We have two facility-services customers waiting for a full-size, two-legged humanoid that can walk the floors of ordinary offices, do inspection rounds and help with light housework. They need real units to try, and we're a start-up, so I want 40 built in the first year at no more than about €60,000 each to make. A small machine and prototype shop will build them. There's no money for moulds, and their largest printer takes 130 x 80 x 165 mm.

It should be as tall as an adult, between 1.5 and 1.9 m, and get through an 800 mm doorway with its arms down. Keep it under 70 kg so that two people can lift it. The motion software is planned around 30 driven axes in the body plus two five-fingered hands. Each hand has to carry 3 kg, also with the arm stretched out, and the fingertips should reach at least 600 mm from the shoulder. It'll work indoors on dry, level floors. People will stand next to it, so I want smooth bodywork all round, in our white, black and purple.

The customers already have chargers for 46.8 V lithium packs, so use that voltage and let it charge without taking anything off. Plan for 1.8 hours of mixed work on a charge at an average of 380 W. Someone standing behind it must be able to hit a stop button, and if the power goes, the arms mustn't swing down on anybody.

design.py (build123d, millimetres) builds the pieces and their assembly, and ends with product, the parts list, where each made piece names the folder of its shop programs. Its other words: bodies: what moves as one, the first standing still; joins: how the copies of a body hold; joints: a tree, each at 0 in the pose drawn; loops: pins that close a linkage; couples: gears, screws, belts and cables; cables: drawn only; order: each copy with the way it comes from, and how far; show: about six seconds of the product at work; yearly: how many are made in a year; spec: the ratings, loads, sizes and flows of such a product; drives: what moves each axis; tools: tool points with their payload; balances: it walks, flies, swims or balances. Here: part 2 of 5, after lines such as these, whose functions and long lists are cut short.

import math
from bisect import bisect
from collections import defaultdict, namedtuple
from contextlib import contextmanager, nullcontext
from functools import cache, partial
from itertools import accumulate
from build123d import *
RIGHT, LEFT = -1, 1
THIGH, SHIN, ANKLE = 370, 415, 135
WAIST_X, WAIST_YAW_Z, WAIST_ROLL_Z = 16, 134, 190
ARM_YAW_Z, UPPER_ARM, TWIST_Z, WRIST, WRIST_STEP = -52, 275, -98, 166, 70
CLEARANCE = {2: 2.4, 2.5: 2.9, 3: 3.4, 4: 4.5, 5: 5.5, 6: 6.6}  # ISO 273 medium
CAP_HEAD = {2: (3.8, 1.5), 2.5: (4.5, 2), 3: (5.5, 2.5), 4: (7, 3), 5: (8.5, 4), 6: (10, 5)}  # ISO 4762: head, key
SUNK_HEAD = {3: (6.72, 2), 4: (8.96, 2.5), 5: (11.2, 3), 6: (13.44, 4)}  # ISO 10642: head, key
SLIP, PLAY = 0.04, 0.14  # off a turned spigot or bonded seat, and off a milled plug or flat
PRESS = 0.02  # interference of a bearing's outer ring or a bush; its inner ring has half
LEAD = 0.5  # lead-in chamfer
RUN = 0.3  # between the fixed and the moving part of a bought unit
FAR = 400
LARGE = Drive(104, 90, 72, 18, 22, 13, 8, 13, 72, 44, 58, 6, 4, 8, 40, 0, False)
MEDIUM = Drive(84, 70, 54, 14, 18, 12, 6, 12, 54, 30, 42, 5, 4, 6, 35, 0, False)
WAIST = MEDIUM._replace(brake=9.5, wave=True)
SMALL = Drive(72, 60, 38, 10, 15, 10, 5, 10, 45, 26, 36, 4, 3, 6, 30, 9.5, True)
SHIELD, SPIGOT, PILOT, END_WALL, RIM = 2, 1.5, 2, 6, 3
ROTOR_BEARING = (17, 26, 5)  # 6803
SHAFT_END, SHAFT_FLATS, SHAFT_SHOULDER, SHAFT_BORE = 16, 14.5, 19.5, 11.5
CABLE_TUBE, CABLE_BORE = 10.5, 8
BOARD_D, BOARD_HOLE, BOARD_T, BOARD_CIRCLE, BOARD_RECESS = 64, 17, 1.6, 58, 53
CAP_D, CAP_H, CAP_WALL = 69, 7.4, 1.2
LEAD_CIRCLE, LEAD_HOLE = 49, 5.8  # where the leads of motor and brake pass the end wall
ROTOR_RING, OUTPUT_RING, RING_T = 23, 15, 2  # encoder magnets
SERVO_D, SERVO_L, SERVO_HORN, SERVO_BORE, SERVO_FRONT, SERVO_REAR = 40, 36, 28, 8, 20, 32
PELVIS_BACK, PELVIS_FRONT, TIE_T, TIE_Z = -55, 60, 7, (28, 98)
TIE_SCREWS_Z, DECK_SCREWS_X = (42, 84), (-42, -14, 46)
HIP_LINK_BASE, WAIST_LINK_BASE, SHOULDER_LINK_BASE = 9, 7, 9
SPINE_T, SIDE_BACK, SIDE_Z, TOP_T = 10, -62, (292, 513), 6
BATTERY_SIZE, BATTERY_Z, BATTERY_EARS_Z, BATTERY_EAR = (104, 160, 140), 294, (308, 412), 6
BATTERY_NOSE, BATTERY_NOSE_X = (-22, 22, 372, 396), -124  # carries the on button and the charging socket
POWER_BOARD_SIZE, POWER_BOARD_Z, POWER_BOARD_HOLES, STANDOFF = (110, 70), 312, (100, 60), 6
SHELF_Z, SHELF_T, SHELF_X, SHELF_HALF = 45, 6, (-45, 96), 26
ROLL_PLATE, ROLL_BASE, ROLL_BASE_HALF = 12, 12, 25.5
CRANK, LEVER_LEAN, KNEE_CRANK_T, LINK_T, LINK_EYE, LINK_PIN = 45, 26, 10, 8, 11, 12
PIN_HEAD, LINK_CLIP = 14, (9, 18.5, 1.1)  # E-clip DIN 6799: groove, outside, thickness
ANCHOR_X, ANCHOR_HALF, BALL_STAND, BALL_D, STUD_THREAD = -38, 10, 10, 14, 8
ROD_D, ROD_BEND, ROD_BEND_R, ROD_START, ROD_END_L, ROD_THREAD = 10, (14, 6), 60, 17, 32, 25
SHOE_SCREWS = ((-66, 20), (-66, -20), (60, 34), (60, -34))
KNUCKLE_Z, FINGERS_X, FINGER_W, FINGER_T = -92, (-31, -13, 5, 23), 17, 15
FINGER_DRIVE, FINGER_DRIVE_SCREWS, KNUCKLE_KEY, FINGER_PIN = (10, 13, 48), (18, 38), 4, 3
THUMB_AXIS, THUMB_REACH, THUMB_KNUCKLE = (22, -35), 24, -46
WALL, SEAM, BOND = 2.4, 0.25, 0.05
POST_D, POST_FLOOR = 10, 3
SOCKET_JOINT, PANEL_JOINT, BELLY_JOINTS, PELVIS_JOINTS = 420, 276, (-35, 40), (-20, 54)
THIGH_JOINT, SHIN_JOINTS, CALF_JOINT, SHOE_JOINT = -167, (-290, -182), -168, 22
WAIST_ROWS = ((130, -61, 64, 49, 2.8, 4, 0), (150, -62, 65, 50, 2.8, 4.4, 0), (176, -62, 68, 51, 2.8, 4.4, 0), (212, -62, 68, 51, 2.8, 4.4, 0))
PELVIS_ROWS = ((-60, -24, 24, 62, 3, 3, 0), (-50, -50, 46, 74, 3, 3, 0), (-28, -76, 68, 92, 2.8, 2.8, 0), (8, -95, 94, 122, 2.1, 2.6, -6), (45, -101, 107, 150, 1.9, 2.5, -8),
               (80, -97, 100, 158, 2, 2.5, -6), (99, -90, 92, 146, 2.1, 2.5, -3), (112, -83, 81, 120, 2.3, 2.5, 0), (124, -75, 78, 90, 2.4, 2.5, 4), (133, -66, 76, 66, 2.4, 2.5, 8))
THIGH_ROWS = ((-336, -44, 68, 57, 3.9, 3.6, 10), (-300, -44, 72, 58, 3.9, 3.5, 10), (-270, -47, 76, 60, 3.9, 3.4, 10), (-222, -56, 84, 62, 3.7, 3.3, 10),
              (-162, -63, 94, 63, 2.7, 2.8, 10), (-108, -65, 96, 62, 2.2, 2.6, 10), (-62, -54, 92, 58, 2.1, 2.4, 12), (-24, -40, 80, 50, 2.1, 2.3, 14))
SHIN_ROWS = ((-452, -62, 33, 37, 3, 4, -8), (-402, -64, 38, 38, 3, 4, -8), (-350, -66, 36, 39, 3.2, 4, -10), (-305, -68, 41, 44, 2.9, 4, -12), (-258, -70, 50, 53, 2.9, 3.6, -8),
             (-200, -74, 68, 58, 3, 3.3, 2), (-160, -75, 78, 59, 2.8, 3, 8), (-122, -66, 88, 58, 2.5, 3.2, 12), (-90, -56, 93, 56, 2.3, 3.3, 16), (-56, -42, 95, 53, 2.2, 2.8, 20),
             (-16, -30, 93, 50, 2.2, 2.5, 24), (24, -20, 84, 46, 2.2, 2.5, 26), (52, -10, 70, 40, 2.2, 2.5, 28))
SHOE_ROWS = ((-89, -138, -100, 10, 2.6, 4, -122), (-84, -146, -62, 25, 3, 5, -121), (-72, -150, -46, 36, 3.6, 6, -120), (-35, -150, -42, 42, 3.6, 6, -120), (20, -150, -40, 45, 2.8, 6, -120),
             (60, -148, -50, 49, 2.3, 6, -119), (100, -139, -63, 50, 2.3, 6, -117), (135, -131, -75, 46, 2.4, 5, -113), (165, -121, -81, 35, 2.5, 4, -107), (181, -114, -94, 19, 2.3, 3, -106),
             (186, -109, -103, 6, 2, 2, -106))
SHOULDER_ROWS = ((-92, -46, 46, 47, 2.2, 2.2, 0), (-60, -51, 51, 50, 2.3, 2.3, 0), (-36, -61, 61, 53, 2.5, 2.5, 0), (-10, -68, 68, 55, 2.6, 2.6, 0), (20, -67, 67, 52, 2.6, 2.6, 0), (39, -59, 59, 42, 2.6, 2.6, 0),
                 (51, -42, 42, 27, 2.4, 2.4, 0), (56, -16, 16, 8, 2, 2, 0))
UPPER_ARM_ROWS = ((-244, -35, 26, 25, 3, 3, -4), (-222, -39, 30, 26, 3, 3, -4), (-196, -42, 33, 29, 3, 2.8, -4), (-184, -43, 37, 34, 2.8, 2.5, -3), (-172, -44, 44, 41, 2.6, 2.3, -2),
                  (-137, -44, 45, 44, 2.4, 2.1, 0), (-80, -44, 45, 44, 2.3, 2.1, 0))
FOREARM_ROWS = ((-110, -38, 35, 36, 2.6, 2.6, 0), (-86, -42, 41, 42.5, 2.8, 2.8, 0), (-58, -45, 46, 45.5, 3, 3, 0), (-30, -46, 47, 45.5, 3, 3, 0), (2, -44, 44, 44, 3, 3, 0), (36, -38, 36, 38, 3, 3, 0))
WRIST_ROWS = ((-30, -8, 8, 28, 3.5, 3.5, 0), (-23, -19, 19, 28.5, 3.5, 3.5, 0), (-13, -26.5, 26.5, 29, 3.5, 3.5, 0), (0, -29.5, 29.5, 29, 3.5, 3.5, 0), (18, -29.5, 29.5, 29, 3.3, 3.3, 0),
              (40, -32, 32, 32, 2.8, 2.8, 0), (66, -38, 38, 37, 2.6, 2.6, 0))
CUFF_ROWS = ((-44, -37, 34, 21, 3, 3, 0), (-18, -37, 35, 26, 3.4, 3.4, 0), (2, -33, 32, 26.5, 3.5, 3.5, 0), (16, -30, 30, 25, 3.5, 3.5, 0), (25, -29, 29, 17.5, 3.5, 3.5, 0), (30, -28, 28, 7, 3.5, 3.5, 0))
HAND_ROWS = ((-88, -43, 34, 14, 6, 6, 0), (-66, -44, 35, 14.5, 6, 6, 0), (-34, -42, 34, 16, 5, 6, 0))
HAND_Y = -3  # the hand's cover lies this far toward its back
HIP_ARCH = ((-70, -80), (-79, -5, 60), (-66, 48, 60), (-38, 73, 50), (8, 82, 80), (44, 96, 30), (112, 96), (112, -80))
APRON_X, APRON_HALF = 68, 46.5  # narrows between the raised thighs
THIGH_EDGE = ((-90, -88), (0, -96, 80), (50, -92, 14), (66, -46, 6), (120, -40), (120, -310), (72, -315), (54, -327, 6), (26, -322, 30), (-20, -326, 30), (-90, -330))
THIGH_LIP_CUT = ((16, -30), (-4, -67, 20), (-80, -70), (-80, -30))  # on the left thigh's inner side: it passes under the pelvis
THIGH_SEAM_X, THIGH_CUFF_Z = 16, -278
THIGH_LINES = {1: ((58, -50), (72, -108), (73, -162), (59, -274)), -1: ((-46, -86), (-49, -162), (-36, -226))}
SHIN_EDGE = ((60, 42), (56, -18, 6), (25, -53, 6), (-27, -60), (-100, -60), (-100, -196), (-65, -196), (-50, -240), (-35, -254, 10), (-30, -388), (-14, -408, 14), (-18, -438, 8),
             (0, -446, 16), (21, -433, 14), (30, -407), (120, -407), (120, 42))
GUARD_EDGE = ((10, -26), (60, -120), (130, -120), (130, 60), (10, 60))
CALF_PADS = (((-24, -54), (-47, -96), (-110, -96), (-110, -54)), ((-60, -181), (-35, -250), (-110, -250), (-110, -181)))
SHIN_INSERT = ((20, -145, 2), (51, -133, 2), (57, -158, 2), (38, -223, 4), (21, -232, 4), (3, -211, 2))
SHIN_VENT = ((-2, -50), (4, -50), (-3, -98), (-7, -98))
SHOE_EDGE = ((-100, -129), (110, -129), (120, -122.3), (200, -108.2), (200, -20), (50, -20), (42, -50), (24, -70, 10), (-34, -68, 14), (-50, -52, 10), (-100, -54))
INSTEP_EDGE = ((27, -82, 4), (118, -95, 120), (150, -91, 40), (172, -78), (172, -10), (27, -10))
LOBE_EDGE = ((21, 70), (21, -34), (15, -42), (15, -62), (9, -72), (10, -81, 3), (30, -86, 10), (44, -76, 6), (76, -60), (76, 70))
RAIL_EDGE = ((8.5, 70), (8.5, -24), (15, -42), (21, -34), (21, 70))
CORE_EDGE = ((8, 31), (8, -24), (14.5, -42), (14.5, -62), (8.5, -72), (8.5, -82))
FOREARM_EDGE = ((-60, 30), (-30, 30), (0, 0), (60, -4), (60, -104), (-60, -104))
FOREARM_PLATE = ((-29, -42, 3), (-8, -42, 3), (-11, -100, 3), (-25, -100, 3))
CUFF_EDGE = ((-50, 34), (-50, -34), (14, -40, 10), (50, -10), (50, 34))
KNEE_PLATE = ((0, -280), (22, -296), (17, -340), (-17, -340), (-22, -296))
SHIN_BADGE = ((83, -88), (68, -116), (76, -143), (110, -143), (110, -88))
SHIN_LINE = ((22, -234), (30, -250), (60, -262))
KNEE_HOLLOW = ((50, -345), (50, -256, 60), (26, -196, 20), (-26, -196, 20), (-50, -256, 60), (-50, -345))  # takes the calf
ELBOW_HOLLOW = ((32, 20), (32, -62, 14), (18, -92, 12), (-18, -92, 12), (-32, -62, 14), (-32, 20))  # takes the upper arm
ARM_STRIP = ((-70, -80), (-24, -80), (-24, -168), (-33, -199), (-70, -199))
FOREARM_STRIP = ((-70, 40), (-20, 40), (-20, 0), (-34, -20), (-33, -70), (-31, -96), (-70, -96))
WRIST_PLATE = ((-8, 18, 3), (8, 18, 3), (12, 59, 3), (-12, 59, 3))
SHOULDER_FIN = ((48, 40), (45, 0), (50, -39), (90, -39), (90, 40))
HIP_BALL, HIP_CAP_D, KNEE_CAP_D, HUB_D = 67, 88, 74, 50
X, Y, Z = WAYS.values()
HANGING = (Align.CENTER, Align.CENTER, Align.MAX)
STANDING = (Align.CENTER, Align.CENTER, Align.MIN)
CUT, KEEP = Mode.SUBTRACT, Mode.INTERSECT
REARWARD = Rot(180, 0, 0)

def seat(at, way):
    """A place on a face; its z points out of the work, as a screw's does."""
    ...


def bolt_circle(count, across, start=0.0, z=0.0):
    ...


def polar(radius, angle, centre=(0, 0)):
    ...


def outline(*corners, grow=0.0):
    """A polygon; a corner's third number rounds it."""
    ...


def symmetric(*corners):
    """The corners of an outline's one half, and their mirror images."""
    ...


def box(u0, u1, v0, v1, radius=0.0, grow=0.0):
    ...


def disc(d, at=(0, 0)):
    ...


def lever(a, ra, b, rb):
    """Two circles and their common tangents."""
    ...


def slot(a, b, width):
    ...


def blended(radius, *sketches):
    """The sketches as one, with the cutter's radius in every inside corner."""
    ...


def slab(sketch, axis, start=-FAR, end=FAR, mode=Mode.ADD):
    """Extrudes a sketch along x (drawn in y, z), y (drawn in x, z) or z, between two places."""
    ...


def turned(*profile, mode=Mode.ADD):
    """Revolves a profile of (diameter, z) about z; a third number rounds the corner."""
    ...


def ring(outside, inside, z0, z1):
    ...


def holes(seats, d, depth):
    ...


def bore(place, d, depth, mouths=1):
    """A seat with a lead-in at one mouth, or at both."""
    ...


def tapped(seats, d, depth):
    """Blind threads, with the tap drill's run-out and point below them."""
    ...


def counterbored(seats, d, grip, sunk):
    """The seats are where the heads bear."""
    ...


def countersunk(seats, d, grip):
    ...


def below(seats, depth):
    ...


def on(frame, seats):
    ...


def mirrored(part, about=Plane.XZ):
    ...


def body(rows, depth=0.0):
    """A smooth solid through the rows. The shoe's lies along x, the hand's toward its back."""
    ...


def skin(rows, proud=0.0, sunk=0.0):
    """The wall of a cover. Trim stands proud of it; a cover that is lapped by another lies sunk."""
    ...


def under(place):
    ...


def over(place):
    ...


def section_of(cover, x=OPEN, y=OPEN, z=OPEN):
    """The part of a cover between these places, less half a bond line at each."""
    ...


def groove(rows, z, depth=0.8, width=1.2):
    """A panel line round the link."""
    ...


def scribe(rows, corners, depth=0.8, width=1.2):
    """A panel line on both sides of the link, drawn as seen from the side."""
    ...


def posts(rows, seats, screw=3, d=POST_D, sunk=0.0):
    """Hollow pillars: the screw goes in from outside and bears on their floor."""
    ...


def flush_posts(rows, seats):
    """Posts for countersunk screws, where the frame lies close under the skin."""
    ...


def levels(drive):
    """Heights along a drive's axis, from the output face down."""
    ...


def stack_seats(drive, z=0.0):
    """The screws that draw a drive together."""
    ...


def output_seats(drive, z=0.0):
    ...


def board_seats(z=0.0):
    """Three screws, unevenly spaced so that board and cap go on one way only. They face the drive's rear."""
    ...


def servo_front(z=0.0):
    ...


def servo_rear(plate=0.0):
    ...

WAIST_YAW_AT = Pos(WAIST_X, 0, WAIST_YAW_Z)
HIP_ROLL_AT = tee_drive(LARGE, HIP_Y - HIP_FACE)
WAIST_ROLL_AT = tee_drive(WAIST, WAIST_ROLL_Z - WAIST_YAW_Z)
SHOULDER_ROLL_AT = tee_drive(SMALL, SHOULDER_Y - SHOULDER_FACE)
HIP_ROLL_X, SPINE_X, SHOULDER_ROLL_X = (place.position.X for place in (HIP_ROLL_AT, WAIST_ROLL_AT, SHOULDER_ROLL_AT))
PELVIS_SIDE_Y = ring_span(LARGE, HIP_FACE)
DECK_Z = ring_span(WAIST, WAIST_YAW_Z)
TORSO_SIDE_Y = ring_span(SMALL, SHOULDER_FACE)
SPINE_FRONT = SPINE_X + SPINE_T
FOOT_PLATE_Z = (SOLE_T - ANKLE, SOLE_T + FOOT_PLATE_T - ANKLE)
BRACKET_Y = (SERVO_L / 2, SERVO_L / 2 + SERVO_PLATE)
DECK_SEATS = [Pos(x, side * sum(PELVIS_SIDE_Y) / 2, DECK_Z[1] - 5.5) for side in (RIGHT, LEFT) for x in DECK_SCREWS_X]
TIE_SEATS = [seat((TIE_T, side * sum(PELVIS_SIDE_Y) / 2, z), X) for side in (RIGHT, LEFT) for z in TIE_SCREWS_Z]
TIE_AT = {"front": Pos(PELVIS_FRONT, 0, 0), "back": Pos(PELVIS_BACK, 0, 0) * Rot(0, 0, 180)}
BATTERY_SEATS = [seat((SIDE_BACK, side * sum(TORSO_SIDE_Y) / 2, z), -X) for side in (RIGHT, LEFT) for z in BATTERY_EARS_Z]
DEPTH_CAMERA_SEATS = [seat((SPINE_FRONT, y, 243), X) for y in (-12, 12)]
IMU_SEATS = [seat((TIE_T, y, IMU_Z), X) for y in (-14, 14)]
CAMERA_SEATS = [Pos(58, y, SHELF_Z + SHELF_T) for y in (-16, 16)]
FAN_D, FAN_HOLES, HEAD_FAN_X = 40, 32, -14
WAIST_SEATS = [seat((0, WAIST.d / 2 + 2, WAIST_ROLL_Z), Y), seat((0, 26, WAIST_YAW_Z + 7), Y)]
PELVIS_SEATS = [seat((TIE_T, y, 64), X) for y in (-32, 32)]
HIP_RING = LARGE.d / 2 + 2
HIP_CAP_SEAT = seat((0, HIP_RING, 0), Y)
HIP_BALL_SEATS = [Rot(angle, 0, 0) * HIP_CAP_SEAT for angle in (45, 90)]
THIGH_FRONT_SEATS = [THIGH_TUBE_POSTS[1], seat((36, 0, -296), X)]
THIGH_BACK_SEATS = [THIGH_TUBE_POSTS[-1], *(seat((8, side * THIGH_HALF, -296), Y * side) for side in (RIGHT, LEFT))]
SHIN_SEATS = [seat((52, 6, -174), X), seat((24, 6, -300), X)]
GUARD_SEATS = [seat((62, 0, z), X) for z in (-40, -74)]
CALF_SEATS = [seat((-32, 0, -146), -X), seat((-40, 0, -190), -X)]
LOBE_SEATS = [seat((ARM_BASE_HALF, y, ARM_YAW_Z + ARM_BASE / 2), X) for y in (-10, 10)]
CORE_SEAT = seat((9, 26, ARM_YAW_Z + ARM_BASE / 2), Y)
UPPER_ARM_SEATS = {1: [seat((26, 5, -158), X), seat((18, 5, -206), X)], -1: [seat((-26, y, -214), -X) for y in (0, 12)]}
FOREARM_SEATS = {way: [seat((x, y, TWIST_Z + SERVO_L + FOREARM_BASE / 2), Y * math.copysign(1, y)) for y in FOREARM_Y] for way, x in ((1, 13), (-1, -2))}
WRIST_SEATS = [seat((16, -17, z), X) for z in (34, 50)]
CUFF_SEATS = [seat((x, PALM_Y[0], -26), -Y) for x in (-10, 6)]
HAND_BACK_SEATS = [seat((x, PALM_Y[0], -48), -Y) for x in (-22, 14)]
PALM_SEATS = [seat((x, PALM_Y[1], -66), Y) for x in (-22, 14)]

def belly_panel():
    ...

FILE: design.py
def make_upper_belly_panel():
    return section_of(belly_panel(), z=over(PANEL_JOINT))


def make_lower_belly_panel():
    return section_of(belly_panel(), z=under(PANEL_JOINT))


@cache
def make_left_waist_cover():
    with BuildPart() as shell:
        add(skin(WAIST_ROWS))
        slab(box(-FAR, FAR, WAIST_YAW_Z + 1, 200), "y", SEAM, FAR, KEEP)
        posts(WAIST_ROWS, WAIST_SEATS)
        for x in (-34, -16, 18, 42):  # upright panel lines
            add(Solid.make_box(1.5, 60, 36, Plane((x, 10, WAIST_YAW_Z))).cut(body(WAIST_ROWS, 0.8)), mode=CUT)
    return shell.part


def make_right_waist_cover():
    return mirrored(make_left_waist_cover())


PELVIS_SEAM_X = 28


@cache
def pelvis_shell(way):
    with BuildPart() as shell:
        add(skin(PELVIS_ROWS))
        for y in (-APRON_HALF, APRON_HALF - WALL):  # walls of the hip arches
            add(body(PELVIS_ROWS, WALL / 2) & Solid.make_box(FAR, WALL, FAR, Plane((APRON_X, y, HIP_ARCH[-2][1] - FAR))))
        slab(box(PELVIS_SEAM_X + way * SEAM, way * FAR, -FAR, FAR), "y", mode=KEEP)
        for side in (RIGHT, LEFT):
            slab(outline(*HIP_ARCH), "y", side * (PELVIS_SIDE_Y[1] + 2), side * FAR, CUT)
            slab(box(side * APRON_HALF, side * FAR, -FAR, HIP_ARCH[-2][1]), "x", APRON_X, FAR, CUT)
        slab(disc(WAIST.d + 4, (WAIST_X, 0)), "z", DECK_Z[1], FAR, CUT)
        posts(PELVIS_ROWS, on(TIE_AT["front" if way > 0 else "back"], PELVIS_SEATS))
        groove(PELVIS_ROWS, 108)
    return shell.part


@cache
def make_left_pelvis_front_shell():
    return section_of(pelvis_shell(1), y=over(0), z=over(PELVIS_JOINTS[1]))


def make_right_pelvis_front_shell():
    return mirrored(make_left_pelvis_front_shell())


def make_pelvis_apron():
    return section_of(pelvis_shell(1), z=under(PELVIS_JOINTS[1]))


@cache
def make_left_pelvis_back_shell():
    return section_of(pelvis_shell(-1), y=over(0), z=over(PELVIS_JOINTS[1]))


def make_right_pelvis_back_shell():
    return mirrored(make_left_pelvis_back_shell())


@cache
def make_left_seat_shell():
    return section_of(pelvis_shell(-1), y=over(0), z=PELVIS_JOINTS)


def make_right_seat_shell():
    return mirrored(make_left_seat_shell())


def make_pelvis_floor():
    return section_of(pelvis_shell(-1), x=under(PELVIS_SEAM_X - 6), z=under(PELVIS_JOINTS[0]))  # leaves a slot for air


# ================================================================ Covers: leg
HIP_BALL_END = 50


@cache
def make_left_hip_ball():
    """About the hip's centre; it slides on from outside."""
    with BuildPart() as ball:
        Sphere(HIP_BALL, rotation=(90, 0, 0))
        Sphere(HIP_BALL - WALL, rotation=(90, 0, 0), mode=CUT)
        slab(box(-FAR, FAR, 4.5 - HIP_BALL, FAR), "y", -12, HIP_BALL_END, KEEP)
        slab(outline((-20, -20), (-20, -80), (80, -80), (80, -14), (30, -14)), "x", HIP_ROLL_X - 1.5, HIP_ROLL_X + ROLL_PLATE + 1.5, CUT)  # way of the roll link
        with Locations(*HIP_BALL_SEATS):
            Cylinder(POST_D / 2, HIP_BALL - HIP_RING - 1, align=STANDING)
        counterbored(below(HIP_BALL_SEATS, -POST_FLOOR), 3, POST_FLOOR, FAR)
    return ball.part


def make_right_hip_ball():
    return mirrored(make_left_hip_ball())


@cache
def thigh_shell(way):
    with BuildPart() as shell:
        add(skin(THIGH_ROWS))
        slab(outline(*THIGH_EDGE), "y", mode=KEEP)
        slab(box(THIGH_SEAM_X + way * SEAM, way * FAR, -FAR, 0), "y", mode=KEEP)
        posts(THIGH_ROWS, THIGH_FRONT_SEATS[:1] if way > 0 else THIGH_BACK_SEATS)
        groove(THIGH_ROWS, THIGH_CUFF_Z)
        scribe(THIGH_ROWS, THIGH_LINES[way])
        slab(outline(*KNEE_PLATE, grow=BOND) if way > 0 else outline(*KNEE_HOLLOW), "x", 0, way * FAR, CUT)
    return shell.part


@cache
def make_left_thigh_front_shell():
    with BuildPart() as shell:
        add(section_of(thigh_shell(1), z=over(THIGH_JOINT)))
        slab(outline(*THIGH_LIP_CUT), "x", mode=CUT)
    return shell.part


def make_right_thigh_front_shell():
    return mirrored(make_left_thigh_front_shell())


def make_lower_thigh_front_shell():
    return section_of(thigh_shell(1), z=under(THIGH_JOINT))


def make_upper_thigh_back_shell():
    return section_of(thigh_shell(-1), z=over(THIGH_JOINT))


def make_lower_thigh_back_shell():
    return section_of(thigh_shell(-1), z=under(THIGH_JOINT))


def make_knee_plate():
    with BuildPart() as plate:
        add(skin(THIGH_ROWS, proud=2.5))
        slab(outline(*KNEE_PLATE), "x", 0, FAR, KEEP)
        slab(outline(*THIGH_EDGE), "y", mode=KEEP)
        posts(THIGH_ROWS, THIGH_FRONT_SEATS[1:], sunk=-2.5)
    return plate.part


CALF_HALF, ANKLE_HUB_Y = 10, 33


@cache
def whole_shin():
    with BuildPart() as shell:
        add(skin(SHIN_ROWS))
        slab(outline(*SHIN_EDGE), "y", mode=KEEP)
    return shell.part


@cache
def shin_shell():
    with BuildPart() as shell:
        add(whole_shin())
        slab(box(-FAR, FAR, -500, 100), "y", SEAM, FAR, KEEP)
        slab(outline(*GUARD_EDGE, grow=SEAM), "y", mode=CUT)
        for pad in CALF_PADS:
            slab(outline(*pad, grow=2 * SEAM), "y", mode=CUT)
        slab(box(-FAR, 0, -FAR, 0), "y", 0, CALF_HALF + 2 * SEAM, CUT)
        slab(outline(*SHIN_INSERT, grow=BOND), "y", mode=CUT)
        slab(outline(*SHIN_BADGE, grow=BOND), "y", mode=CUT)
        slab(outline(*SHIN_VENT), "y", mode=CUT)
        slab(disc(HUB_D + 2 * BOND, (ANCHOR_X, -SHIN)), "y", mode=CUT)
        posts(SHIN_ROWS, SHIN_SEATS)
        scribe(SHIN_ROWS, SHIN_LINE)
    return shell.part


@cache
def make_left_upper_shin_shell():
    return section_of(shin_shell(), z=over(SHIN_JOINTS[1]))


def make_right_upper_shin_shell():
    return mirrored(make_left_upper_shin_shell())


@cache
def make_left_middle_shin_shell():
    return section_of(shin_shell(), z=SHIN_JOINTS)


def make_right_middle_shin_shell():
    return mirrored(make_left_middle_shin_shell())


@cache
def make_left_lower_shin_shell():
    return section_of(shin_shell(), z=under(SHIN_JOINTS[0]))


def make_right_lower_shin_shell():
    return mirrored(make_left_lower_shin_shell())


def make_knee_guard():
    with BuildPart() as shell:
        add(whole_shin())
        slab(outline(*GUARD_EDGE, grow=-SEAM), "y", mode=KEEP)
        slab(outline(*SHIN_BADGE, grow=BOND), "y", mode=CUT)
        posts(SHIN_ROWS, GUARD_SEATS)
    return shell.part


@cache
def calf_cover():
    with BuildPart() as shell:
        for pad in CALF_PADS:
            slab(outline(*pad), "y")
        slab(box(-100, -50, -230, -70), "y", -CALF_HALF, CALF_HALF)
        add(whole_shin(), mode=KEEP)
        posts(SHIN_ROWS, CALF_SEATS)
    return shell.part


def make_upper_calf_cover():
    return section_of(calf_cover(), z=over(CALF_JOINT))


def make_lower_calf_cover():
    return section_of(calf_cover(), z=under(CALF_JOINT))


def make_shin_badge():
    with BuildPart() as badge:
        add(skin(SHIN_ROWS, proud=3))
        slab(outline(*SHIN_BADGE), "y", mode=KEEP)
    return badge.part


@cache
def make_left_shin_insert():
    with BuildPart() as insert:
        add(skin(SHIN_ROWS))
        slab(outline(*SHIN_INSERT), "y", 0, FAR, KEEP)
    return insert.part


def make_right_shin_insert():
    return mirrored(make_left_shin_insert())


TONGUE = ((20, -20), (80, -20), (102, -8), (102, 8), (80, 20), (20, 20))  # seen from above


@cache
def whole_shoe():
    with BuildPart() as shoe:
        add(skin(SHOE_ROWS))
        for x, y in SHOE_SCREWS:  # bosses on the foot plate
            add(body(SHOE_ROWS, WALL / 2) & Solid.make_box(12, 40, 11, Plane((x - 6, y - 6 if y > 0 else y - 34, FOOT_PLATE_Z[1]))))
        slab(outline(*SHOE_EDGE), "y", mode=KEEP)
        slab(outline(*INSTEP_EDGE, grow=BOND), "y", mode=CUT)
        holes([Pos(x, y, FOOT_PLATE_Z[1] + 9) for x, y in SHOE_SCREWS], 4 + BOND, 9)
        scribe(SHOE_ROWS, ((-95, -116), (-6, -116), (-32, -62)))  # heel counter
    return shoe.part


def make_shoe_heel():
    return section_of(whole_shoe(), x=under(SHOE_JOINT))


def make_shoe_toe():
    return section_of(whole_shoe(), x=over(SHOE_JOINT))


def make_instep():
    with BuildPart() as instep:
        add(skin(SHOE_ROWS))
        slab(outline(*INSTEP_EDGE), "y", mode=KEEP)
        slab(outline(*SHOE_EDGE), "y", mode=KEEP)
        slab(outline(*TONGUE, grow=BOND), "z", mode=CUT)
    return instep.part


def make_tongue():
    with BuildPart() as tongue:
        add(skin(SHOE_ROWS, proud=4))
        slab(outline(*TONGUE), "z", -100, 0, KEEP)
        slab(box(48, FAR, -100, 0), "y", mode=KEEP)
    return tongue.part


# ================================================================ Covers: arm and hand
SHOULDER_OPEN_Y = -30  # the cap is open toward the chest


@cache
def shoulder_lobe(finned):
    """The lobe in front of the left shoulder; turned half round it lies behind the right one."""
    with BuildPart() as lobe:
        add(skin(SHOULDER_ROWS))
        add(skin(SHOULDER_ROWS, sunk=1.8) & Solid.make_box(80, 60, 70, Plane((0, 4, ARM_YAW_Z - 2))))  # doubler above the posts
        slab(outline(*LOBE_EDGE), "y", SHOULDER_OPEN_Y, FAR, KEEP)
        if finned:
            slab(outline(*SHOULDER_FIN, grow=BOND), "y", mode=CUT)
            slab(box(0, FAR, -FAR, -55), "y", SHOULDER_OPEN_Y, 0, CUT)
        posts(SHOULDER_ROWS, LOBE_SEATS)
    return lobe.part


def make_left_front_lobe():
    return shoulder_lobe(False)


def make_right_front_lobe():
    return mirrored(shoulder_lobe(False))


def make_right_back_lobe():
    return shoulder_lobe(True)


def make_left_back_lobe():
    return mirrored(shoulder_lobe(True))


@cache
def make_right_shoulder_fin():
    with BuildPart() as fin:
        add(skin(SHOULDER_ROWS, proud=3))
        slab(outline(*SHOULDER_FIN), "y", SHOULDER_OPEN_Y, FAR, KEEP)
    return fin.part


def make_left_shoulder_fin():
    return mirrored(make_right_shoulder_fin())


@cache
def make_front_shoulder_rail():
    with BuildPart() as rail:
        add(skin(SHOULDER_ROWS, proud=4))
        slab(outline(*RAIL_EDGE, grow=-BOND), "y", -8, FAR, KEEP)
    return rail.part


def make_back_shoulder_rail():
    return mirrored(make_front_shoulder_rail(), Plane.YZ)


def make_shoulder_core():
    with BuildPart() as core:
        add(skin(SHOULDER_ROWS))
        slab(outline(*symmetric(*CORE_EDGE)), "y", 0, FAR, KEEP)
        posts(SHOULDER_ROWS, [CORE_SEAT])
    return core.part


UPPER_ARM_SEAM_X, UPPER_ARM_Z = 8, (-236, -88)


def upper_arm_shell(way):
    with BuildPart() as shell:
        add(skin(UPPER_ARM_ROWS))
        slab(box(UPPER_ARM_SEAM_X + way * SEAM, way * FAR, *UPPER_ARM_Z), "y", mode=KEEP)
        if way > 0:
            slab(outline((0, -250), (40, -214), (40, -250)), "y", mode=CUT)  # lets the forearm fold
        else:
            slab(outline(*ARM_STRIP, grow=BOND), "y", mode=CUT)
        posts(UPPER_ARM_ROWS, UPPER_ARM_SEATS[way])
        groove(UPPER_ARM_ROWS, -203)
    return shell.part


def make_upper_arm_front_shell():
    return upper_arm_shell(1)


def make_upper_arm_back_shell():
    return upper_arm_shell(-1)


def make_upper_arm_strip():
    with BuildPart() as strip:
        add(skin(UPPER_ARM_ROWS, proud=2.5))
        slab(outline(*ARM_STRIP), "y", mode=KEEP)
        slab(box(-FAR, 0, *UPPER_ARM_Z), "y", mode=KEEP)
    return strip.part


FOREARM_SEAM_X = 6


def forearm_blank(proud=0.0):
    add(skin(FOREARM_ROWS, proud=proud))
    slab(outline(*FOREARM_EDGE), "y", mode=KEEP)
    slab(disc(SMALL.d + 6), "y", mode=CUT)


def make_forearm_front_shell():
    with BuildPart() as shell:
        forearm_blank()
        slab(box(FOREARM_SEAM_X + SEAM, FAR, -FAR, FAR), "y", mode=KEEP)
        slab(outline(*ELBOW_HOLLOW), "x", mode=CUT)
        flush_posts(FOREARM_ROWS, FOREARM_SEATS[1])
    return shell.part


def make_forearm_back_shell():
    with BuildPart() as shell:
        forearm_blank()
        slab(box(-FAR, FOREARM_SEAM_X - SEAM, -FAR, FAR), "y", mode=KEEP)
        slab(outline(*FOREARM_STRIP, grow=BOND), "y", mode=CUT)
        slab(outline(*FOREARM_PLATE, grow=BOND), "y", mode=CUT)
        flush_posts(FOREARM_ROWS, FOREARM_SEATS[-1])
    return shell.part


def make_forearm_strip():
    with BuildPart() as strip:
        forearm_blank(proud=2)
        slab(outline(*FOREARM_STRIP), "y", mode=KEEP)
    return strip.part


@cache
def make_left_forearm_plate():
    with BuildPart() as plate:
        add(skin(FOREARM_ROWS, proud=2))
        slab(outline(*FOREARM_PLATE), "y", 0, FAR, KEEP)
    return plate.part


def make_right_forearm_plate():
    return mirrored(make_left_forearm_plate())


WRIST_TOP, WRIST_BAND = 61, ((11, 18), (60, 18), (60, -21), (11, -21))


def yoke_slot():
    """The way of the wrist yoke through the wrist's covers."""
    slab(outline((-60, 8), (60, 8), (60, -60), (-60, -60)), "y", BRACKET_Y[0] - 1, BRACKET_Y[1] + 1, CUT)


@cache
def make_wrist_front_shell():
    with BuildPart() as shell:
        add(skin(WRIST_ROWS))
        slab(box(SEAM, FAR, -26, WRIST_TOP), "y", mode=KEEP)
        slab(outline(*WRIST_BAND, grow=BOND), "y", mode=CUT)
        slab(box(8, FAR, -40, -20), "y", mode=CUT)
        posts(WRIST_ROWS, WRIST_SEATS)
        yoke_slot()
    return shell.part


def make_wrist_back_shell():
    return mirrored(make_wrist_front_shell(), Plane.YZ)


@cache
def make_wrist_front_band():
    with BuildPart() as band:
        add(skin(WRIST_ROWS, proud=2))
        slab(outline(*WRIST_BAND), "y", mode=KEEP)
        yoke_slot()
    return band.part


def make_wrist_back_band():
    return mirrored(make_wrist_front_band(), Plane.YZ)


def make_wrist_plate():
    """Lies on the outer side, over the seam."""
    with BuildPart() as plate:
        add(body(WRIST_ROWS, -2).cut(body(WRIST_ROWS, -2 * BOND)))
        slab(outline(*WRIST_PLATE), "y", 0, FAR, KEEP)
    return plate.part


def thumb_room():
    slab(box(THUMB_AXIS[0] - 10, FAR, -10, FAR), "z", THUMB_AXIS[1] - 10, THUMB_AXIS[1] + 10, CUT)


@cache
def make_right_cuff():
    with BuildPart() as cuff:
        add(skin(CUFF_ROWS))
        slab(outline(*CUFF_EDGE), "y", mode=KEEP)
        slab(box(-27, 24, -FAR, FAR), "y", 0, FAR, CUT)  # open toward the palm
        slab(box(BRACKET_Y[0] - 1, BRACKET_Y[1] + 1, -2, FAR), "y", mode=CUT)  # way of the wrist yoke
        thumb_room()
        posts(CUFF_ROWS, CUFF_SEATS, 2.5, 8)
    return cuff.part


def make_left_cuff():
    return mirrored(make_right_cuff())


@cache
def hand_cover(way):
    """The right hand's back (-1) or palm (1)."""
    with BuildPart() as cover:
        add(skin(HAND_ROWS))
        slab(box(-FAR, FAR, KNUCKLE_Z + 9, -41), "y", HAND_Y + 2 + way * SEAM, way * FAR, KEEP)
        thumb_room()
        posts(HAND_ROWS, PALM_SEATS if way > 0 else HAND_BACK_SEATS, 2.5, 7.6)
    return cover.part


def make_right_hand_back():
    return hand_cover(-1)


def make_left_hand_back():
    return mirrored(hand_cover(-1))


def make_right_palm_cover():
    return hand_cover(1)


def make_left_palm_cover():
    return mirrored(hand_cover(1))

# ================================================================ Joint drives: made pieces
# Pads on the driver board, as seen from the drive's rear.
WIRE_HOLE, PHASE_PADS, SUPPLY_PADS = 1.75, [(-23.5, y) for y in (10, 0, -10)], [(16.5, y) for y in (-3, 2.4)]
BRAKE_PADS, THERMISTOR_PADS = [(x, -24) for x in (-7, -3.4)], [(x, -24.5) for x in (1, 4.6)]
WINDING_LEADS = [[pad] for pad in PHASE_PADS] + [THERMISTOR_PADS]
ROTOR_SEAT, ROTOR_JOURNAL = ROTOR_BEARING[1] - PRESS, ROTOR_BEARING[0] + PRESS / 2


def lead_angle(pads):
    """Where the leads to these pads pass the end wall."""
    return round(math.degrees(math.atan2(-sum(y for _, y in pads), sum(x for x, _ in pads))))


def motor_housing(drive):
    z, (_, bearing_d, bearing_w) = levels(drive), ROTOR_BEARING
    shoulder, seat_floor = z.stack - drive.stack, z.floor - bearing_w
    with BuildPart() as housing:
        turned((drive.bore + 2 * LEAD, z.mouth), (drive.d - 2 * LEAD, z.mouth), (drive.d, z.mouth - LEAD), (drive.d, z.wall + 2), (drive.d - 4, z.wall),
               (BOARD_D + 2, z.wall), (BOARD_D + 2, z.board), (BOARD_RECESS, z.board), (BOARD_RECESS, z.wall), (bearing_d - 2, z.wall), (bearing_d - 2, seat_floor),
               (ROTOR_SEAT, seat_floor), (ROTOR_SEAT, z.floor - LEAD), (bearing_d + 2 * LEAD, z.floor), (drive.bore - 3, z.floor), (drive.bore - 3, shoulder),
               (drive.bore, shoulder), (drive.bore, z.mouth - LEAD))
        tapped(stack_seats(drive, z.mouth), drive.screw, z.mouth - z.heads + drive.length + 1.5)
        tapped(board_seats(z.board), 2.5, 5.5)
        holes([Pos(*polar(LEAD_CIRCLE / 2, lead_angle(pads)), z.floor) for pads in WINDING_LEADS + [BRAKE_PADS] * bool(drive.brake)], LEAD_HOLE, END_WALL + RIM)
    return housing.part


def motor_shield(drive):
    """Centres the motor in the link's ring and carries the front rotor bearing."""
    z, (_, bearing_d, bearing_w), spigot = levels(drive), ROTOR_BEARING, drive.bore - SLIP
    with BuildPart() as shield:
        turned((bearing_d - 2, z.gear_back), (spigot - 2 * LEAD, z.gear_back), (spigot, z.gear_back - LEAD), (spigot, z.ring_back), (drive.d, z.ring_back), (drive.d, z.mouth),
               (spigot, z.mouth), (spigot, z.mouth - 1 + 0.3), (spigot - 0.6, z.mouth - 1), (bearing_d + 5, z.mouth - 1), (bearing_d + 5, z.front_bearing),
               (bearing_d + 2 * LEAD, z.front_bearing), (ROTOR_SEAT, z.front_bearing + LEAD), (ROTOR_SEAT, z.front_bearing + bearing_w), (bearing_d - 2, z.front_bearing + bearing_w))
        holes(stack_seats(drive, z.ring_back), CLEARANCE[drive.screw], SHIELD)
    return shield.part


def input_span(drive):
    """Where the rotor shaft sits in the reducer's sun or wave generator."""
    return levels(drive).gear_back + 0.5, levels(drive).gear_back + 6.5


def rotor_shaft(drive):
    z, journal, rotor_seat = levels(drive), ROTOR_JOURNAL, drive.gap - 9 - SLIP
    neck, tip = input_span(drive)
    middle, tail = z.stack - drive.stack / 2, z.wall - 0.4 - RING_T
    with BuildPart() as shaft:
        turned((SHAFT_BORE, tip), (SHAFT_END - 1, tip), (SHAFT_END, tip - LEAD), (SHAFT_END, neck), (journal - 0.6, neck), (journal, neck - 0.3), (journal, z.front_bearing),
               (SHAFT_SHOULDER, z.front_bearing), (SHAFT_SHOULDER, middle + 4), (rotor_seat - 1, middle + 4), (rotor_seat, middle + 4 - LEAD), (rotor_seat, middle - 4 + LEAD), (rotor_seat - 1, middle - 4),
               (SHAFT_SHOULDER, middle - 4), (SHAFT_SHOULDER, z.floor + 0.2), (journal, z.floor + 0.2), (journal, tail + RING_T + 0.3), (journal - 0.6, tail + RING_T),
               (SHAFT_END, tail + RING_T), (SHAFT_END, tail + 0.3), (SHAFT_END - 0.6, tail), (SHAFT_BORE, tail))
        for side in (RIGHT, LEFT):
            slab(box(side * (SHAFT_FLATS - PLAY) / 2, side * SHAFT_END, -SHAFT_END, SHAFT_END), "z", neck, tip, CUT)
    return shaft.part


def output_hub(drive):
    """Centres the next link, and leads the cable and the output's angle back to the board."""
    plug, floor, tail = drive.pilot - SLIP, 3 - drive.bearing, levels(drive).board - BOARD_T - RING_T
    with BuildPart() as hub:
        turned((plug - 5, PILOT), (plug - 2 * LEAD, PILOT), (plug, PILOT - LEAD), (plug, -drive.bearing - 1), (plug - 2 * LEAD, -drive.bearing - SPIGOT), (CABLE_TUBE, -drive.bearing - SPIGOT),
               (CABLE_TUBE, tail + 0.3), (CABLE_TUBE - 0.6, tail), (CABLE_BORE, tail), (CABLE_BORE, floor - 1.5), (CABLE_BORE + 3, floor), (plug - 5, floor))
    return hub.part


def make_large_housing():
    return motor_housing(LARGE)


def make_medium_housing():
    return motor_housing(MEDIUM)


def make_waist_housing():
    return motor_housing(WAIST)


def make_small_housing():
    return motor_housing(SMALL)


def make_large_shield():
    return motor_shield(LARGE)


def make_medium_shield():
    return motor_shield(MEDIUM)


def make_small_shield():
    return motor_shield(SMALL)


def make_large_rotor_shaft():
    return rotor_shaft(LARGE)


def make_medium_rotor_shaft():
    return rotor_shaft(MEDIUM)


def make_waist_rotor_shaft():
    return rotor_shaft(WAIST)


def make_small_rotor_shaft():
    return rotor_shaft(SMALL)


def make_large_output_hub():
    return output_hub(LARGE)


def make_medium_output_hub():
    return output_hub(MEDIUM)


def make_waist_output_hub():
    return output_hub(WAIST)


def make_small_output_hub():
    return output_hub(SMALL)


# Board and cap stand on z = 0 and face up; on the drive they face its rear.
BOARD_HOLES = [(REARWARD * place).position for place in board_seats()]
CAP_LUG, CAP_NOTCHES = 2.4, (62, -62)


def make_driver_board():
    with BuildPart() as board:
        ring(BOARD_D, BOARD_HOLE, 0, BOARD_T)
        holes([Pos(at.X, at.Y, BOARD_T) for at in BOARD_HOLES], 2.7, BOARD_T)
        holes([Pos(*at, BOARD_T) for at in PHASE_PADS + SUPPLY_PADS], WIRE_HOLE, BOARD_T)
    return board.part


def make_drive_cap():
    with BuildPart() as cap:
        turned((0, CAP_H), (CAP_D - 4, CAP_H), (CAP_D, CAP_H - 2), (CAP_D, -BOARD_T), (CAP_D - 2 * CAP_WALL, -BOARD_T), (CAP_D - 2 * CAP_WALL, CAP_H - 2.5),
               (CAP_D - 2 * CAP_WALL - 2.6, CAP_H - CAP_WALL), (0, CAP_H - CAP_WALL))
        for at in BOARD_HOLES:
            slab(lever((at.X, at.Y), 3.8, (at.X * 1.06, at.Y * 1.06), 3.2), "z", 0, CAP_H - 1.5)
            slab(disc(7.6, (at.X, at.Y)), "z", 0, CAP_H - 0.6)
        counterbored([Pos(at.X, at.Y, CAP_LUG) for at in BOARD_HOLES], 2.5, CAP_LUG, CAP_H)
        for angle in CAP_NOTCHES:  # cables
            slab(slot(polar(CAP_D / 2 - 5, angle), polar(CAP_D, angle), 9), "z", mode=CUT)
    return cap.part


# ================================================================ Bought pieces
def cap_screw(d, length):
    head, key = CAP_HEAD[d]
    with BuildPart() as screw:
        turned((0, d), (0.9 * head, d), (head, 0.9 * d), (head, 0), (d, 0), (d, 0.12 * d - length), (0.76 * d, -length), (0, -length))
        with BuildSketch(Plane.XY.offset(d)):
            RegularPolygon(key / 2, 6, major_radius=False)
        extrude(amount=-0.55 * d, mode=CUT)
    return screw.part


def sunk_screw(d, length):
    head, key = SUNK_HEAD[d]
    with BuildPart() as screw:
        turned((0, 0), (head, 0), (d, (d - head) / 2), (d, 0.1 * d - length), (0.8 * d, -length), (0, -length))
        with BuildSketch():
            RegularPolygon(key / 2, 6, major_radius=False)
        extrude(amount=-0.44 * d, mode=CUT)
    return screw.part


def plain_ring(outside, inside, z0, z1):
    with BuildPart() as part:
        ring(outside, inside, z0, z1)
    return part.part


def plain_disc(d, height):
    return revolved((0, 0), (d, 0), (d, height), (0, height))


def revolved(*profile):
    with BuildPart() as part:
        turned(*profile)
    return part.part


def dowel(d, length):
    return revolved((0, 0), (0.8 * d, 0), (d, 0.1 * d), (d, length - 0.1 * d), (0.8 * d, length), (0, length))


def nut(d, across, height):
    with BuildPart() as part:
        with BuildSketch():
            RegularPolygon(across / 2, 6, major_radius=False)
            Circle(d / 2, mode=CUT)
        extrude(amount=height)
    return part.part


def race(size):
    """Where a ball bearing's two rings meet."""
    return size[0] + 0.32 * (size[1] - size[0])


def eased_ring(outside, inside, z0, z1, edge=0.3):
    """A ring with its four edges broken."""
    wide, narrow = outside - 2 * edge, inside + 2 * edge
    return revolved((narrow, z0), (wide, z0), (outside, z0 + edge), (outside, z1 - edge), (wide, z1), (narrow, z1), (inside, z1 - edge), (inside, z0 + edge))


def inner_ring(size):
    return eased_ring(race(size), size[0], 0, size[2])


def outer_ring(size, flange=None):
    with BuildPart() as part:
        add(eased_ring(size[1], race(size) + 0.1, 0, size[2]))
        if flange:
            add(plain_ring(flange[0], size[1] - 1, 0, flange[1]))
    return part.part


def roller_outer_ring(drive):
    z, raised, bore, middle = levels(drive), drive.bore - 1, drive.inner + 0.1, -drive.bearing / 2
    with BuildPart() as part:
        turned((bore, -1), (raised, -1), (raised, z.heads), (drive.d, z.heads), (drive.d, -drive.bearing), (bore, -drive.bearing), (bore, middle - 2), (bore + 4, middle), (bore, middle + 2))
        holes(stack_seats(drive, z.heads), CLEARANCE[drive.screw], drive.bearing)
    return part.part


def roller_inner_ring(drive):
    middle = -drive.bearing / 2
    with BuildPart() as part:
        turned((drive.pilot, 0), (drive.inner, 0), (drive.inner, middle + 2), (drive.inner + 4, middle), (drive.inner, middle - 2), (drive.inner, -drive.bearing), (drive.pilot, -drive.bearing))
        holes(output_seats(drive), CLEARANCE[drive.out], drive.bearing)
    return part.part


def gear_sizes(drive):
    """The reducer's output across, its input across, and how deep the output is tapped."""
    output = drive.bore - 12
    return output, output - 5 if drive.wave else 28, -drive.bearing - (input_span(drive)[1] + RUN if drive.wave else levels(drive).gear_back + 1)


def gear_ring(drive):
    z, bore = levels(drive), gear_sizes(drive)[0] + 2 * RUN
    with BuildPart() as part:
        turned((bore, -drive.bearing), (drive.d, -drive.bearing), (drive.d, z.ring_front), (drive.bore - SLIP, z.ring_front), (drive.bore - SLIP, z.gear_back + 0.2), (bore, z.gear_back + 0.2))
        holes(stack_seats(drive, -drive.bearing), CLEARANCE[drive.screw], drive.flange)
    return part.part


def gear_output(drive):
    (outside, room, depth), (back, front), top = gear_sizes(drive), input_span(drive), -drive.bearing
    with BuildPart() as part:
        turned((drive.pilot, top), (drive.inner, top), (drive.inner, top - 0.5), (outside, top - 0.5), (outside, back), (room + 2 * RUN, back), (room + 2 * RUN, front + RUN),
               (CABLE_TUBE + 2, front + RUN), (CABLE_TUBE + 2, top - SPIGOT), (drive.pilot, top - SPIGOT))
        holes(output_seats(drive, top), drive.out, depth)
    return part.part


def gear_input(drive):
    with BuildPart() as part:
        with BuildSketch() as hole:
            Circle((SHAFT_END + SLIP) / 2)
            Rectangle(SHAFT_FLATS, 2 * SHAFT_END, mode=KEEP)
        slab(disc(gear_sizes(drive)[1]), "z", *input_span(drive))
        slab(hole.sketch, "z", mode=CUT)
    return part.part


def stator(drive):
    z, core, turns = levels(drive), drive.bore - SLIP, drive.bore - 4
    end, low = z.winding - drive.winding, z.stack - drive.stack
    return revolved((drive.gap + 2, z.winding), (turns, z.winding), (turns, z.stack), (core, z.stack), (core, low + 0.3), (core - 0.6, low), (turns, low), (turns, end), (drive.gap + 2, end),
                    (drive.gap + 2, low), (drive.gap, low), (drive.gap, z.stack), (drive.gap + 2, z.stack))


def rotor(drive):
    return plain_ring(drive.gap - 1, drive.gap - 9, levels(drive).stack - drive.stack, levels(drive).stack)


BRAKE_LINING = 45


def brake_body(drive):
    z, outside, lining = levels(drive).floor, drive.bore - 3 - SLIP, BRAKE_LINING + 1
    with BuildPart() as brake:
        turned((28, z), (outside - 0.6, z), (outside, z + 0.3), (outside, z + 9), (28, z + 9), (28, z + 7.7), (lining, z + 7.7), (lining, z + 5.8), (28, z + 5.8))
        for angle in map(lead_angle, WINDING_LEADS):  # ways of the motor's leads
            slab(slot(polar(LEAD_CIRCLE / 2 + 0.2, angle), polar(outside, angle), 3), "z", mode=CUT)
    return brake.part


def brake_disc(drive):
    z, bore, lining = levels(drive).floor, SHAFT_SHOULDER + SLIP, BRAKE_LINING
    return revolved((bore, z + 2), (25, z + 2), (25, z + 6), (lining, z + 6), (lining, z + 7.5), (25, z + 7.5), (25, z + 9), (bore, z + 9))


def make_servo_case():
    with BuildPart() as case:
        turned((SERVO_HORN + 0.1, -2), (SERVO_D - 2, -2), (SERVO_D, -3), (SERVO_D, 1 - SERVO_L), (SERVO_D - 2, -SERVO_L), (SERVO_BORE, -SERVO_L), (SERVO_BORE, -10.05),
               (SERVO_HORN + 4.1, -10.05), (SERVO_HORN + 4.1, -5.95), (SERVO_HORN + 0.1, -5.95))
        holes(servo_rear(), 3, 7)
    return case.part


def make_servo_output():
    with BuildPart() as output:
        turned((SERVO_BORE, 0), (SERVO_HORN, 0), (SERVO_HORN, -6), (SERVO_HORN + 4, -6), (SERVO_HORN + 4, -10), (SERVO_BORE, -10))
        holes(servo_front(), 3, 7)
    return output.part


def finger_drive_seats(plate=0.0):
    return [seat((0, -FINGER_DRIVE[1] / 2 - plate, z), -Y) for z in FINGER_DRIVE_SCREWS]


def make_finger_drive_case():
    wide, thick, long = FINGER_DRIVE
    with BuildPart() as case:
        slab(box(-thick / 2, thick / 2, 0, long), "x", -wide / 2, wide / 2)
        slab(disc(thick), "x", -wide / 2, wide / 2)
        slab(disc(7.1), "x", mode=CUT)
        slab(disc(10.1), "x", -2.05, 2.05, CUT)
        holes(finger_drive_seats(), 2, 5)
    return case.part


def square_hole(axis, play=0.0):
    half = (KNUCKLE_KEY + play) / 2
    slab(box(-half, half, -half, half), axis, mode=CUT)


def make_finger_drive_output():
    with BuildPart() as wheel:
        slab(disc(7), "x", -FINGER_DRIVE[0] / 2 - 0.2, FINGER_DRIVE[0] / 2 + 0.2)
        slab(disc(10), "x", -2, 2)
        square_hole("x")
    return wheel.part


def block(x0, x1, y0, y1, z0, z1, radius=0.0):
    with BuildPart() as part:
        slab(box(x0, x1, y0, y1, radius), "z", z0, z1)
    return part.part


def make_rod_end():
    """About the ball's centre; the shank points down."""
    with BuildPart() as end:
        turned((0, -8), (6, -8), (13, -14), (15, -22), (15, -ROD_END_L), (ROD_D, -ROD_END_L), (ROD_D, -ROD_START + 2), (0, -ROD_START + 2))
        slab(disc(22), "y", -3.5, 3.5)
        Sphere(BALL_D / 2 + 0.03, rotation=(90, 0, 0), mode=CUT)
    return end.part


def make_ball_stud():
    """About the ball's centre; the thread points down."""
    with BuildPart() as stud:
        Sphere(BALL_D / 2)
        turned((0, 0), (6.4, 0), (6.4, 2.5 - BALL_STAND), (8, 2.5 - BALL_STAND), (8, -BALL_STAND - STUD_THREAD), (0, -BALL_STAND - STUD_THREAD))
        with BuildSketch(Plane.XY.offset(-BALL_STAND)):
            RegularPolygon(5.5, 6, major_radius=False)
        extrude(amount=2.5)
    return stud.part


BUSH_FLANGE = 1


def make_link_bush():
    bore, length = LINK_PIN + SLIP, BUSH_FLANGE + LINK_T
    return revolved((bore, 0), (18, 0), (18, BUSH_FLANGE), (LINK_PIN + 2 + PRESS, BUSH_FLANGE), (LINK_PIN + 2 + PRESS, length), (bore, length))


def make_link_clip():
    groove, outside, thickness = LINK_CLIP
    with BuildPart() as clip:
        ring(outside, groove, 0, thickness)
        slab(box(0, outside, -0.425 * groove, 0.425 * groove), "z", mode=CUT)
    return clip.part


def make_battery():
    deep, wide, high = BATTERY_SIZE
    with BuildPart() as pack:
        slab(box(SPINE_X - 4 - deep, SPINE_X - 4, -wide / 2, wide / 2, 8), "z", BATTERY_Z, BATTERY_Z + high)
        for z in BATTERY_EARS_Z:
            slab(box(-TORSO_SIDE_Y[1] - 1, TORSO_SIDE_Y[1] + 1, z - 9, z + 9, 4), "x", SIDE_BACK - BATTERY_EAR, SIDE_BACK)
        holes(below(BATTERY_SEATS, -BATTERY_EAR), CLEARANCE[4], BATTERY_EAR)
        slab(box(*BATTERY_NOSE, 6), "x", BATTERY_NOSE_X, SIDE_BACK)
        button, socket = (seat((BATTERY_NOSE_X, y, sum(BATTERY_NOSE[2:]) / 2), -X) for y in (-10, 11))
        holes([button], 16, 1)
        holes([socket], 5.7, 9)
    return pack.part


COMPUTER_FOOT = 6


def computer(size, centre_z, seats):
    wide, high, deep = size
    with BuildPart() as case:
        slab(box(-wide / 2, wide / 2, centre_z - high / 2, centre_z + high / 2, 4), "x", SPINE_FRONT + 4, SPINE_FRONT + 4 + deep)
        for place in seats:
            slab(box(place.position.Y - 8, place.position.Y + 8, place.position.Z - 5, place.position.Z + 5, 3), "x", SPINE_FRONT, SPINE_FRONT + COMPUTER_FOOT)
        holes(below(seats, -COMPUTER_FOOT), CLEARANCE[3], COMPUTER_FOOT)
        for y in range(-wide // 2 + 8, wide // 2 - 8, 8):
            slab(box(y, y + 4, 0, 600), "x", SPINE_FRONT + deep - 2, FAR, CUT)
    return case.part


SENSOR_FOOT = 3


def make_depth_camera():
    with BuildPart() as camera:
        slab(box(-18, 18, 238, 258, 3), "x", SPINE_FRONT, SPINE_FRONT + SENSOR_FOOT)
        slab(box(-6, 6, 248, 258), "x", SPINE_FRONT, 100)
        slab(box(-28, 28, 248, 266, 6), "x", 96, 114)
        holes(below(DEPTH_CAMERA_SEATS, -SENSOR_FOOT), CLEARANCE[3], SENSOR_FOOT)
    return camera.part


def make_stereo_camera():
    top = SHELF_Z + SHELF_T
    with BuildPart() as camera:
        slab(box(52, 96, -21, 21, 3), "z", top, top + SENSOR_FOOT)
        with Locations(Pos(100, 0, top + 9) * Rot(0, 15, 0)):
            Box(16, 66, 17)
            with Locations(*[Pos(8, y, 0) * Rot(0, 90, 0) for y in (-26, 26)]):
                Cylinder(5, 3, align=STANDING)
        slab(box(0, SHELF_X[1] + 1, -40, 40), "z", 0, top, CUT)
        holes(below(CAMERA_SEATS, -SENSOR_FOOT), CLEARANCE[3], SENSOR_FOOT)
    return camera.part


def make_inertial_unit():
    with BuildPart() as unit:
        slab(box(-10, 10, -18, 18, 3), "z", 0, SENSOR_FOOT)
        slab(box(-10, 10, -10, 10, 2), "z", 0, 11)
        holes([Pos(0, y, SENSOR_FOOT) for y in (-14, 14)], CLEARANCE[3], SENSOR_FOOT)
    return unit.part


FAN_T = 10


def make_fan():
    with BuildPart() as fan:
        slab(box(-FAN_D / 2, FAN_D / 2, -FAN_D / 2, FAN_D / 2, 3), "z", 0, FAN_T)
        slab(disc(FAN_D - 2), "z", mode=CUT)
        slab(disc(18), "z", 0, FAN_T - 1)
        with PolarLocations(FAN_D / 4, 4):
            Box(FAN_D / 2 - 0.5, 2, 1.5, align=STANDING)
        holes(bolt_circle(4, FAN_HOLES * math.sqrt(2), 45, FAN_T), CLEARANCE[3], FAN_T)
    return fan.part


def make_stop_button():
    """The panel's face is z = 0."""
    return revolved((0, 12), (30, 12, 5), (30, 6), (18, 5), (18, 2), (22, 2), (22, 0), (16, 0), (16, -13), (15, -13), (15, -28), (0, -28))


def make_standoff():
    with BuildPart() as standoff:
        add(nut(3, 5.5, STANDOFF))
        Cylinder(1.5, 1, align=STANDING)
        Cylinder(1.5, 6, align=HANGING)
    return standoff.part


def make_power_board():
    wide, high = POWER_BOARD_SIZE
    with BuildPart() as board:
        slab(box(-wide / 2, wide / 2, -high / 2, high / 2, 3), "z", 0, BOARD_T)
        with GridLocations(*POWER_BOARD_HOLES, 2, 2):
            Hole(1.6)
    return board.part


# ================================================================ Frames
CORNER = 7.5  # inside corners, for a 14 mm cutter
CABLE_SLOT = 7


def drive_seat(drive, at):
    """The bore and the screw holes of a link's ring."""
    z = levels(drive).ring_front
    bore(at * Pos(0, 0, z), drive.bore, drive.ring, 2)
    holes(on(at, stack_seats(drive, z)), CLEARANCE[drive.screw], drive.ring)


def drive_room(drive, at, reach=FAR):
    """Spot faces on both sides of a ring that lies in a thicker frame."""
    holes([at * Pos(0, 0, levels(drive).ring_front + reach), at * Pos(0, 0, levels(drive).ring_back)], drive.d + 1, reach)


def output_face(drive, at, thickness):
    """The pilot bore and the screw holes of a link that sits on a drive's output."""
    bore(at * REARWARD, drive.pilot, thickness)
    holes(on(at, output_seats(drive, thickness)), CLEARANCE[drive.out], thickness)


def servo_face(at, thickness, hole=SERVO_BORE):
    holes([at * Pos(0, 0, thickness)], hole, thickness)
    countersunk(on(at, servo_front(thickness)), 3, thickness)


def servo_back(at, thickness, hole=SERVO_BORE):
    holes([at * Pos(0, 0, -SERVO_L)], hole, thickness)
    countersunk(on(at, servo_rear(thickness)), 3, thickness)


def tee_link(drive, ring_at, thickness, half, neck):
    """A foot on one drive's output, and a ring across it for the next drive."""
    height = ring_at.position.Z
    slab(blended(CORNER + 1, outline(*symmetric((half, 0), *neck)), disc(drive.d + (2 if drive is SMALL else 4), (0, height))), "x", -drive.ring / 2, drive.ring / 2)
    with BuildSketch(mode=Mode.PRIVATE) as foot:
        Circle(drive.circle / 2 + drive.out + 3)
        Rectangle(FAR, 2 * half, mode=KEEP)
    slab(foot.sketch, "z", 0, thickness)
    drive_seat(drive, ring_at)
    bore(REARWARD, drive.pilot, PILOT + (3 if drive is SMALL else 2))
    holes(output_seats(drive, thickness), CLEARANCE[drive.out], thickness)
    slab(slot(polar(drive.ring / 2 + 7, 150), polar(drive.d / 2, 150), CABLE_SLOT), "z", 0, thickness, CUT)


HIP_LINK_GRIP = 3


def make_hip_link():
    with BuildPart() as link:
        tee_link(LARGE, HIP_ROLL_AT, HIP_LINK_BASE, 34, ((34, 14), (44, 34)))
        counterbored(output_seats(LARGE, HIP_LINK_GRIP), LARGE.out, HIP_LINK_GRIP, HIP_LINK_BASE - HIP_LINK_GRIP)
        centre = Pos(0, 0, HIP_ROLL_AT.position.Z) * Rot(90, 0, 0)
        holes([centre * Rot(angle, 0, 0) * HIP_CAP_SEAT * Pos(0, 0, 1) for angle in (-90, -45, 0, 45, 90)], 3, 11)
    return link.part


def make_waist_link():
    with BuildPart() as link:
        tee_link(WAIST, WAIST_ROLL_AT, WAIST_LINK_BASE, 26, ((26, 14), (34, 32)))
        for turn in (0, 180):
            ring_hole, foot_hole = on(Rot(0, 0, turn) * Pos(0, 0, -WAIST_YAW_Z), WAIST_SEATS)
            holes([ring_hole], 3, 10)
            tapped([foot_hole], 3, 6.5)
    return link.part


def make_shoulder_link():
    with BuildPart() as link:
        tee_link(SMALL, SHOULDER_ROLL_AT, SHOULDER_LINK_BASE, 21, ((21, 9), (14, 17), (14, 50)))
    return link.part


def make_pelvis_side():
    """Lies on y = 0, as thick as the ring."""
    at = seat((0, LARGE.ring - levels(LARGE).ring_front, 0), Y)
    with BuildPart() as plate:
        slab(outline((PELVIS_BACK, DECK_Z[0]), (PELVIS_BACK, -54, 54), (PELVIS_FRONT, -54, 54), (PELVIS_FRONT, DECK_Z[0])), "y", 0, LARGE.ring)
        drive_seat(LARGE, at)
        slab(box(-32, 36, 60, 84, 10), "y", mode=CUT)
        tapped([Pos(x, LARGE.ring / 2, DECK_Z[0]) for x in DECK_SCREWS_X], 5, 11)
        tapped([seat((x, LARGE.ring / 2, z), X * x) for x in (PELVIS_BACK, PELVIS_FRONT) for z in TIE_SCREWS_Z], 5, 10.5)
    return plate.part


def make_pelvis_deck():
    with BuildPart() as deck:
        slab(box(PELVIS_BACK, PELVIS_FRONT + 1, -PELVIS_SIDE_Y[1], PELVIS_SIDE_Y[1], 6), "z", *DECK_Z)
        drive_seat(WAIST, WAIST_YAW_AT)
        slab(box(-48, -32, -30, 30, 7.5), "z", mode=CUT)  # cables
        counterbored(DECK_SEATS, 5, WAIST.ring - 5.5, 5.5)
    return deck.part


def make_pelvis_tie():
    with BuildPart() as tie:
        slab(box(-PELVIS_SIDE_Y[1], PELVIS_SIDE_Y[1], *TIE_Z, 6), "x", 0, TIE_T)
        slab(box(-21, 21, 58, 88, 8), "x", mode=CUT)
        holes(TIE_SEATS, CLEARANCE[5], TIE_T)
        holes(PELVIS_SEATS + IMU_SEATS, 3, TIE_T)
    return tie.part


SPINE_AT = seat((SPINE_X, 0, WAIST_ROLL_Z), X)
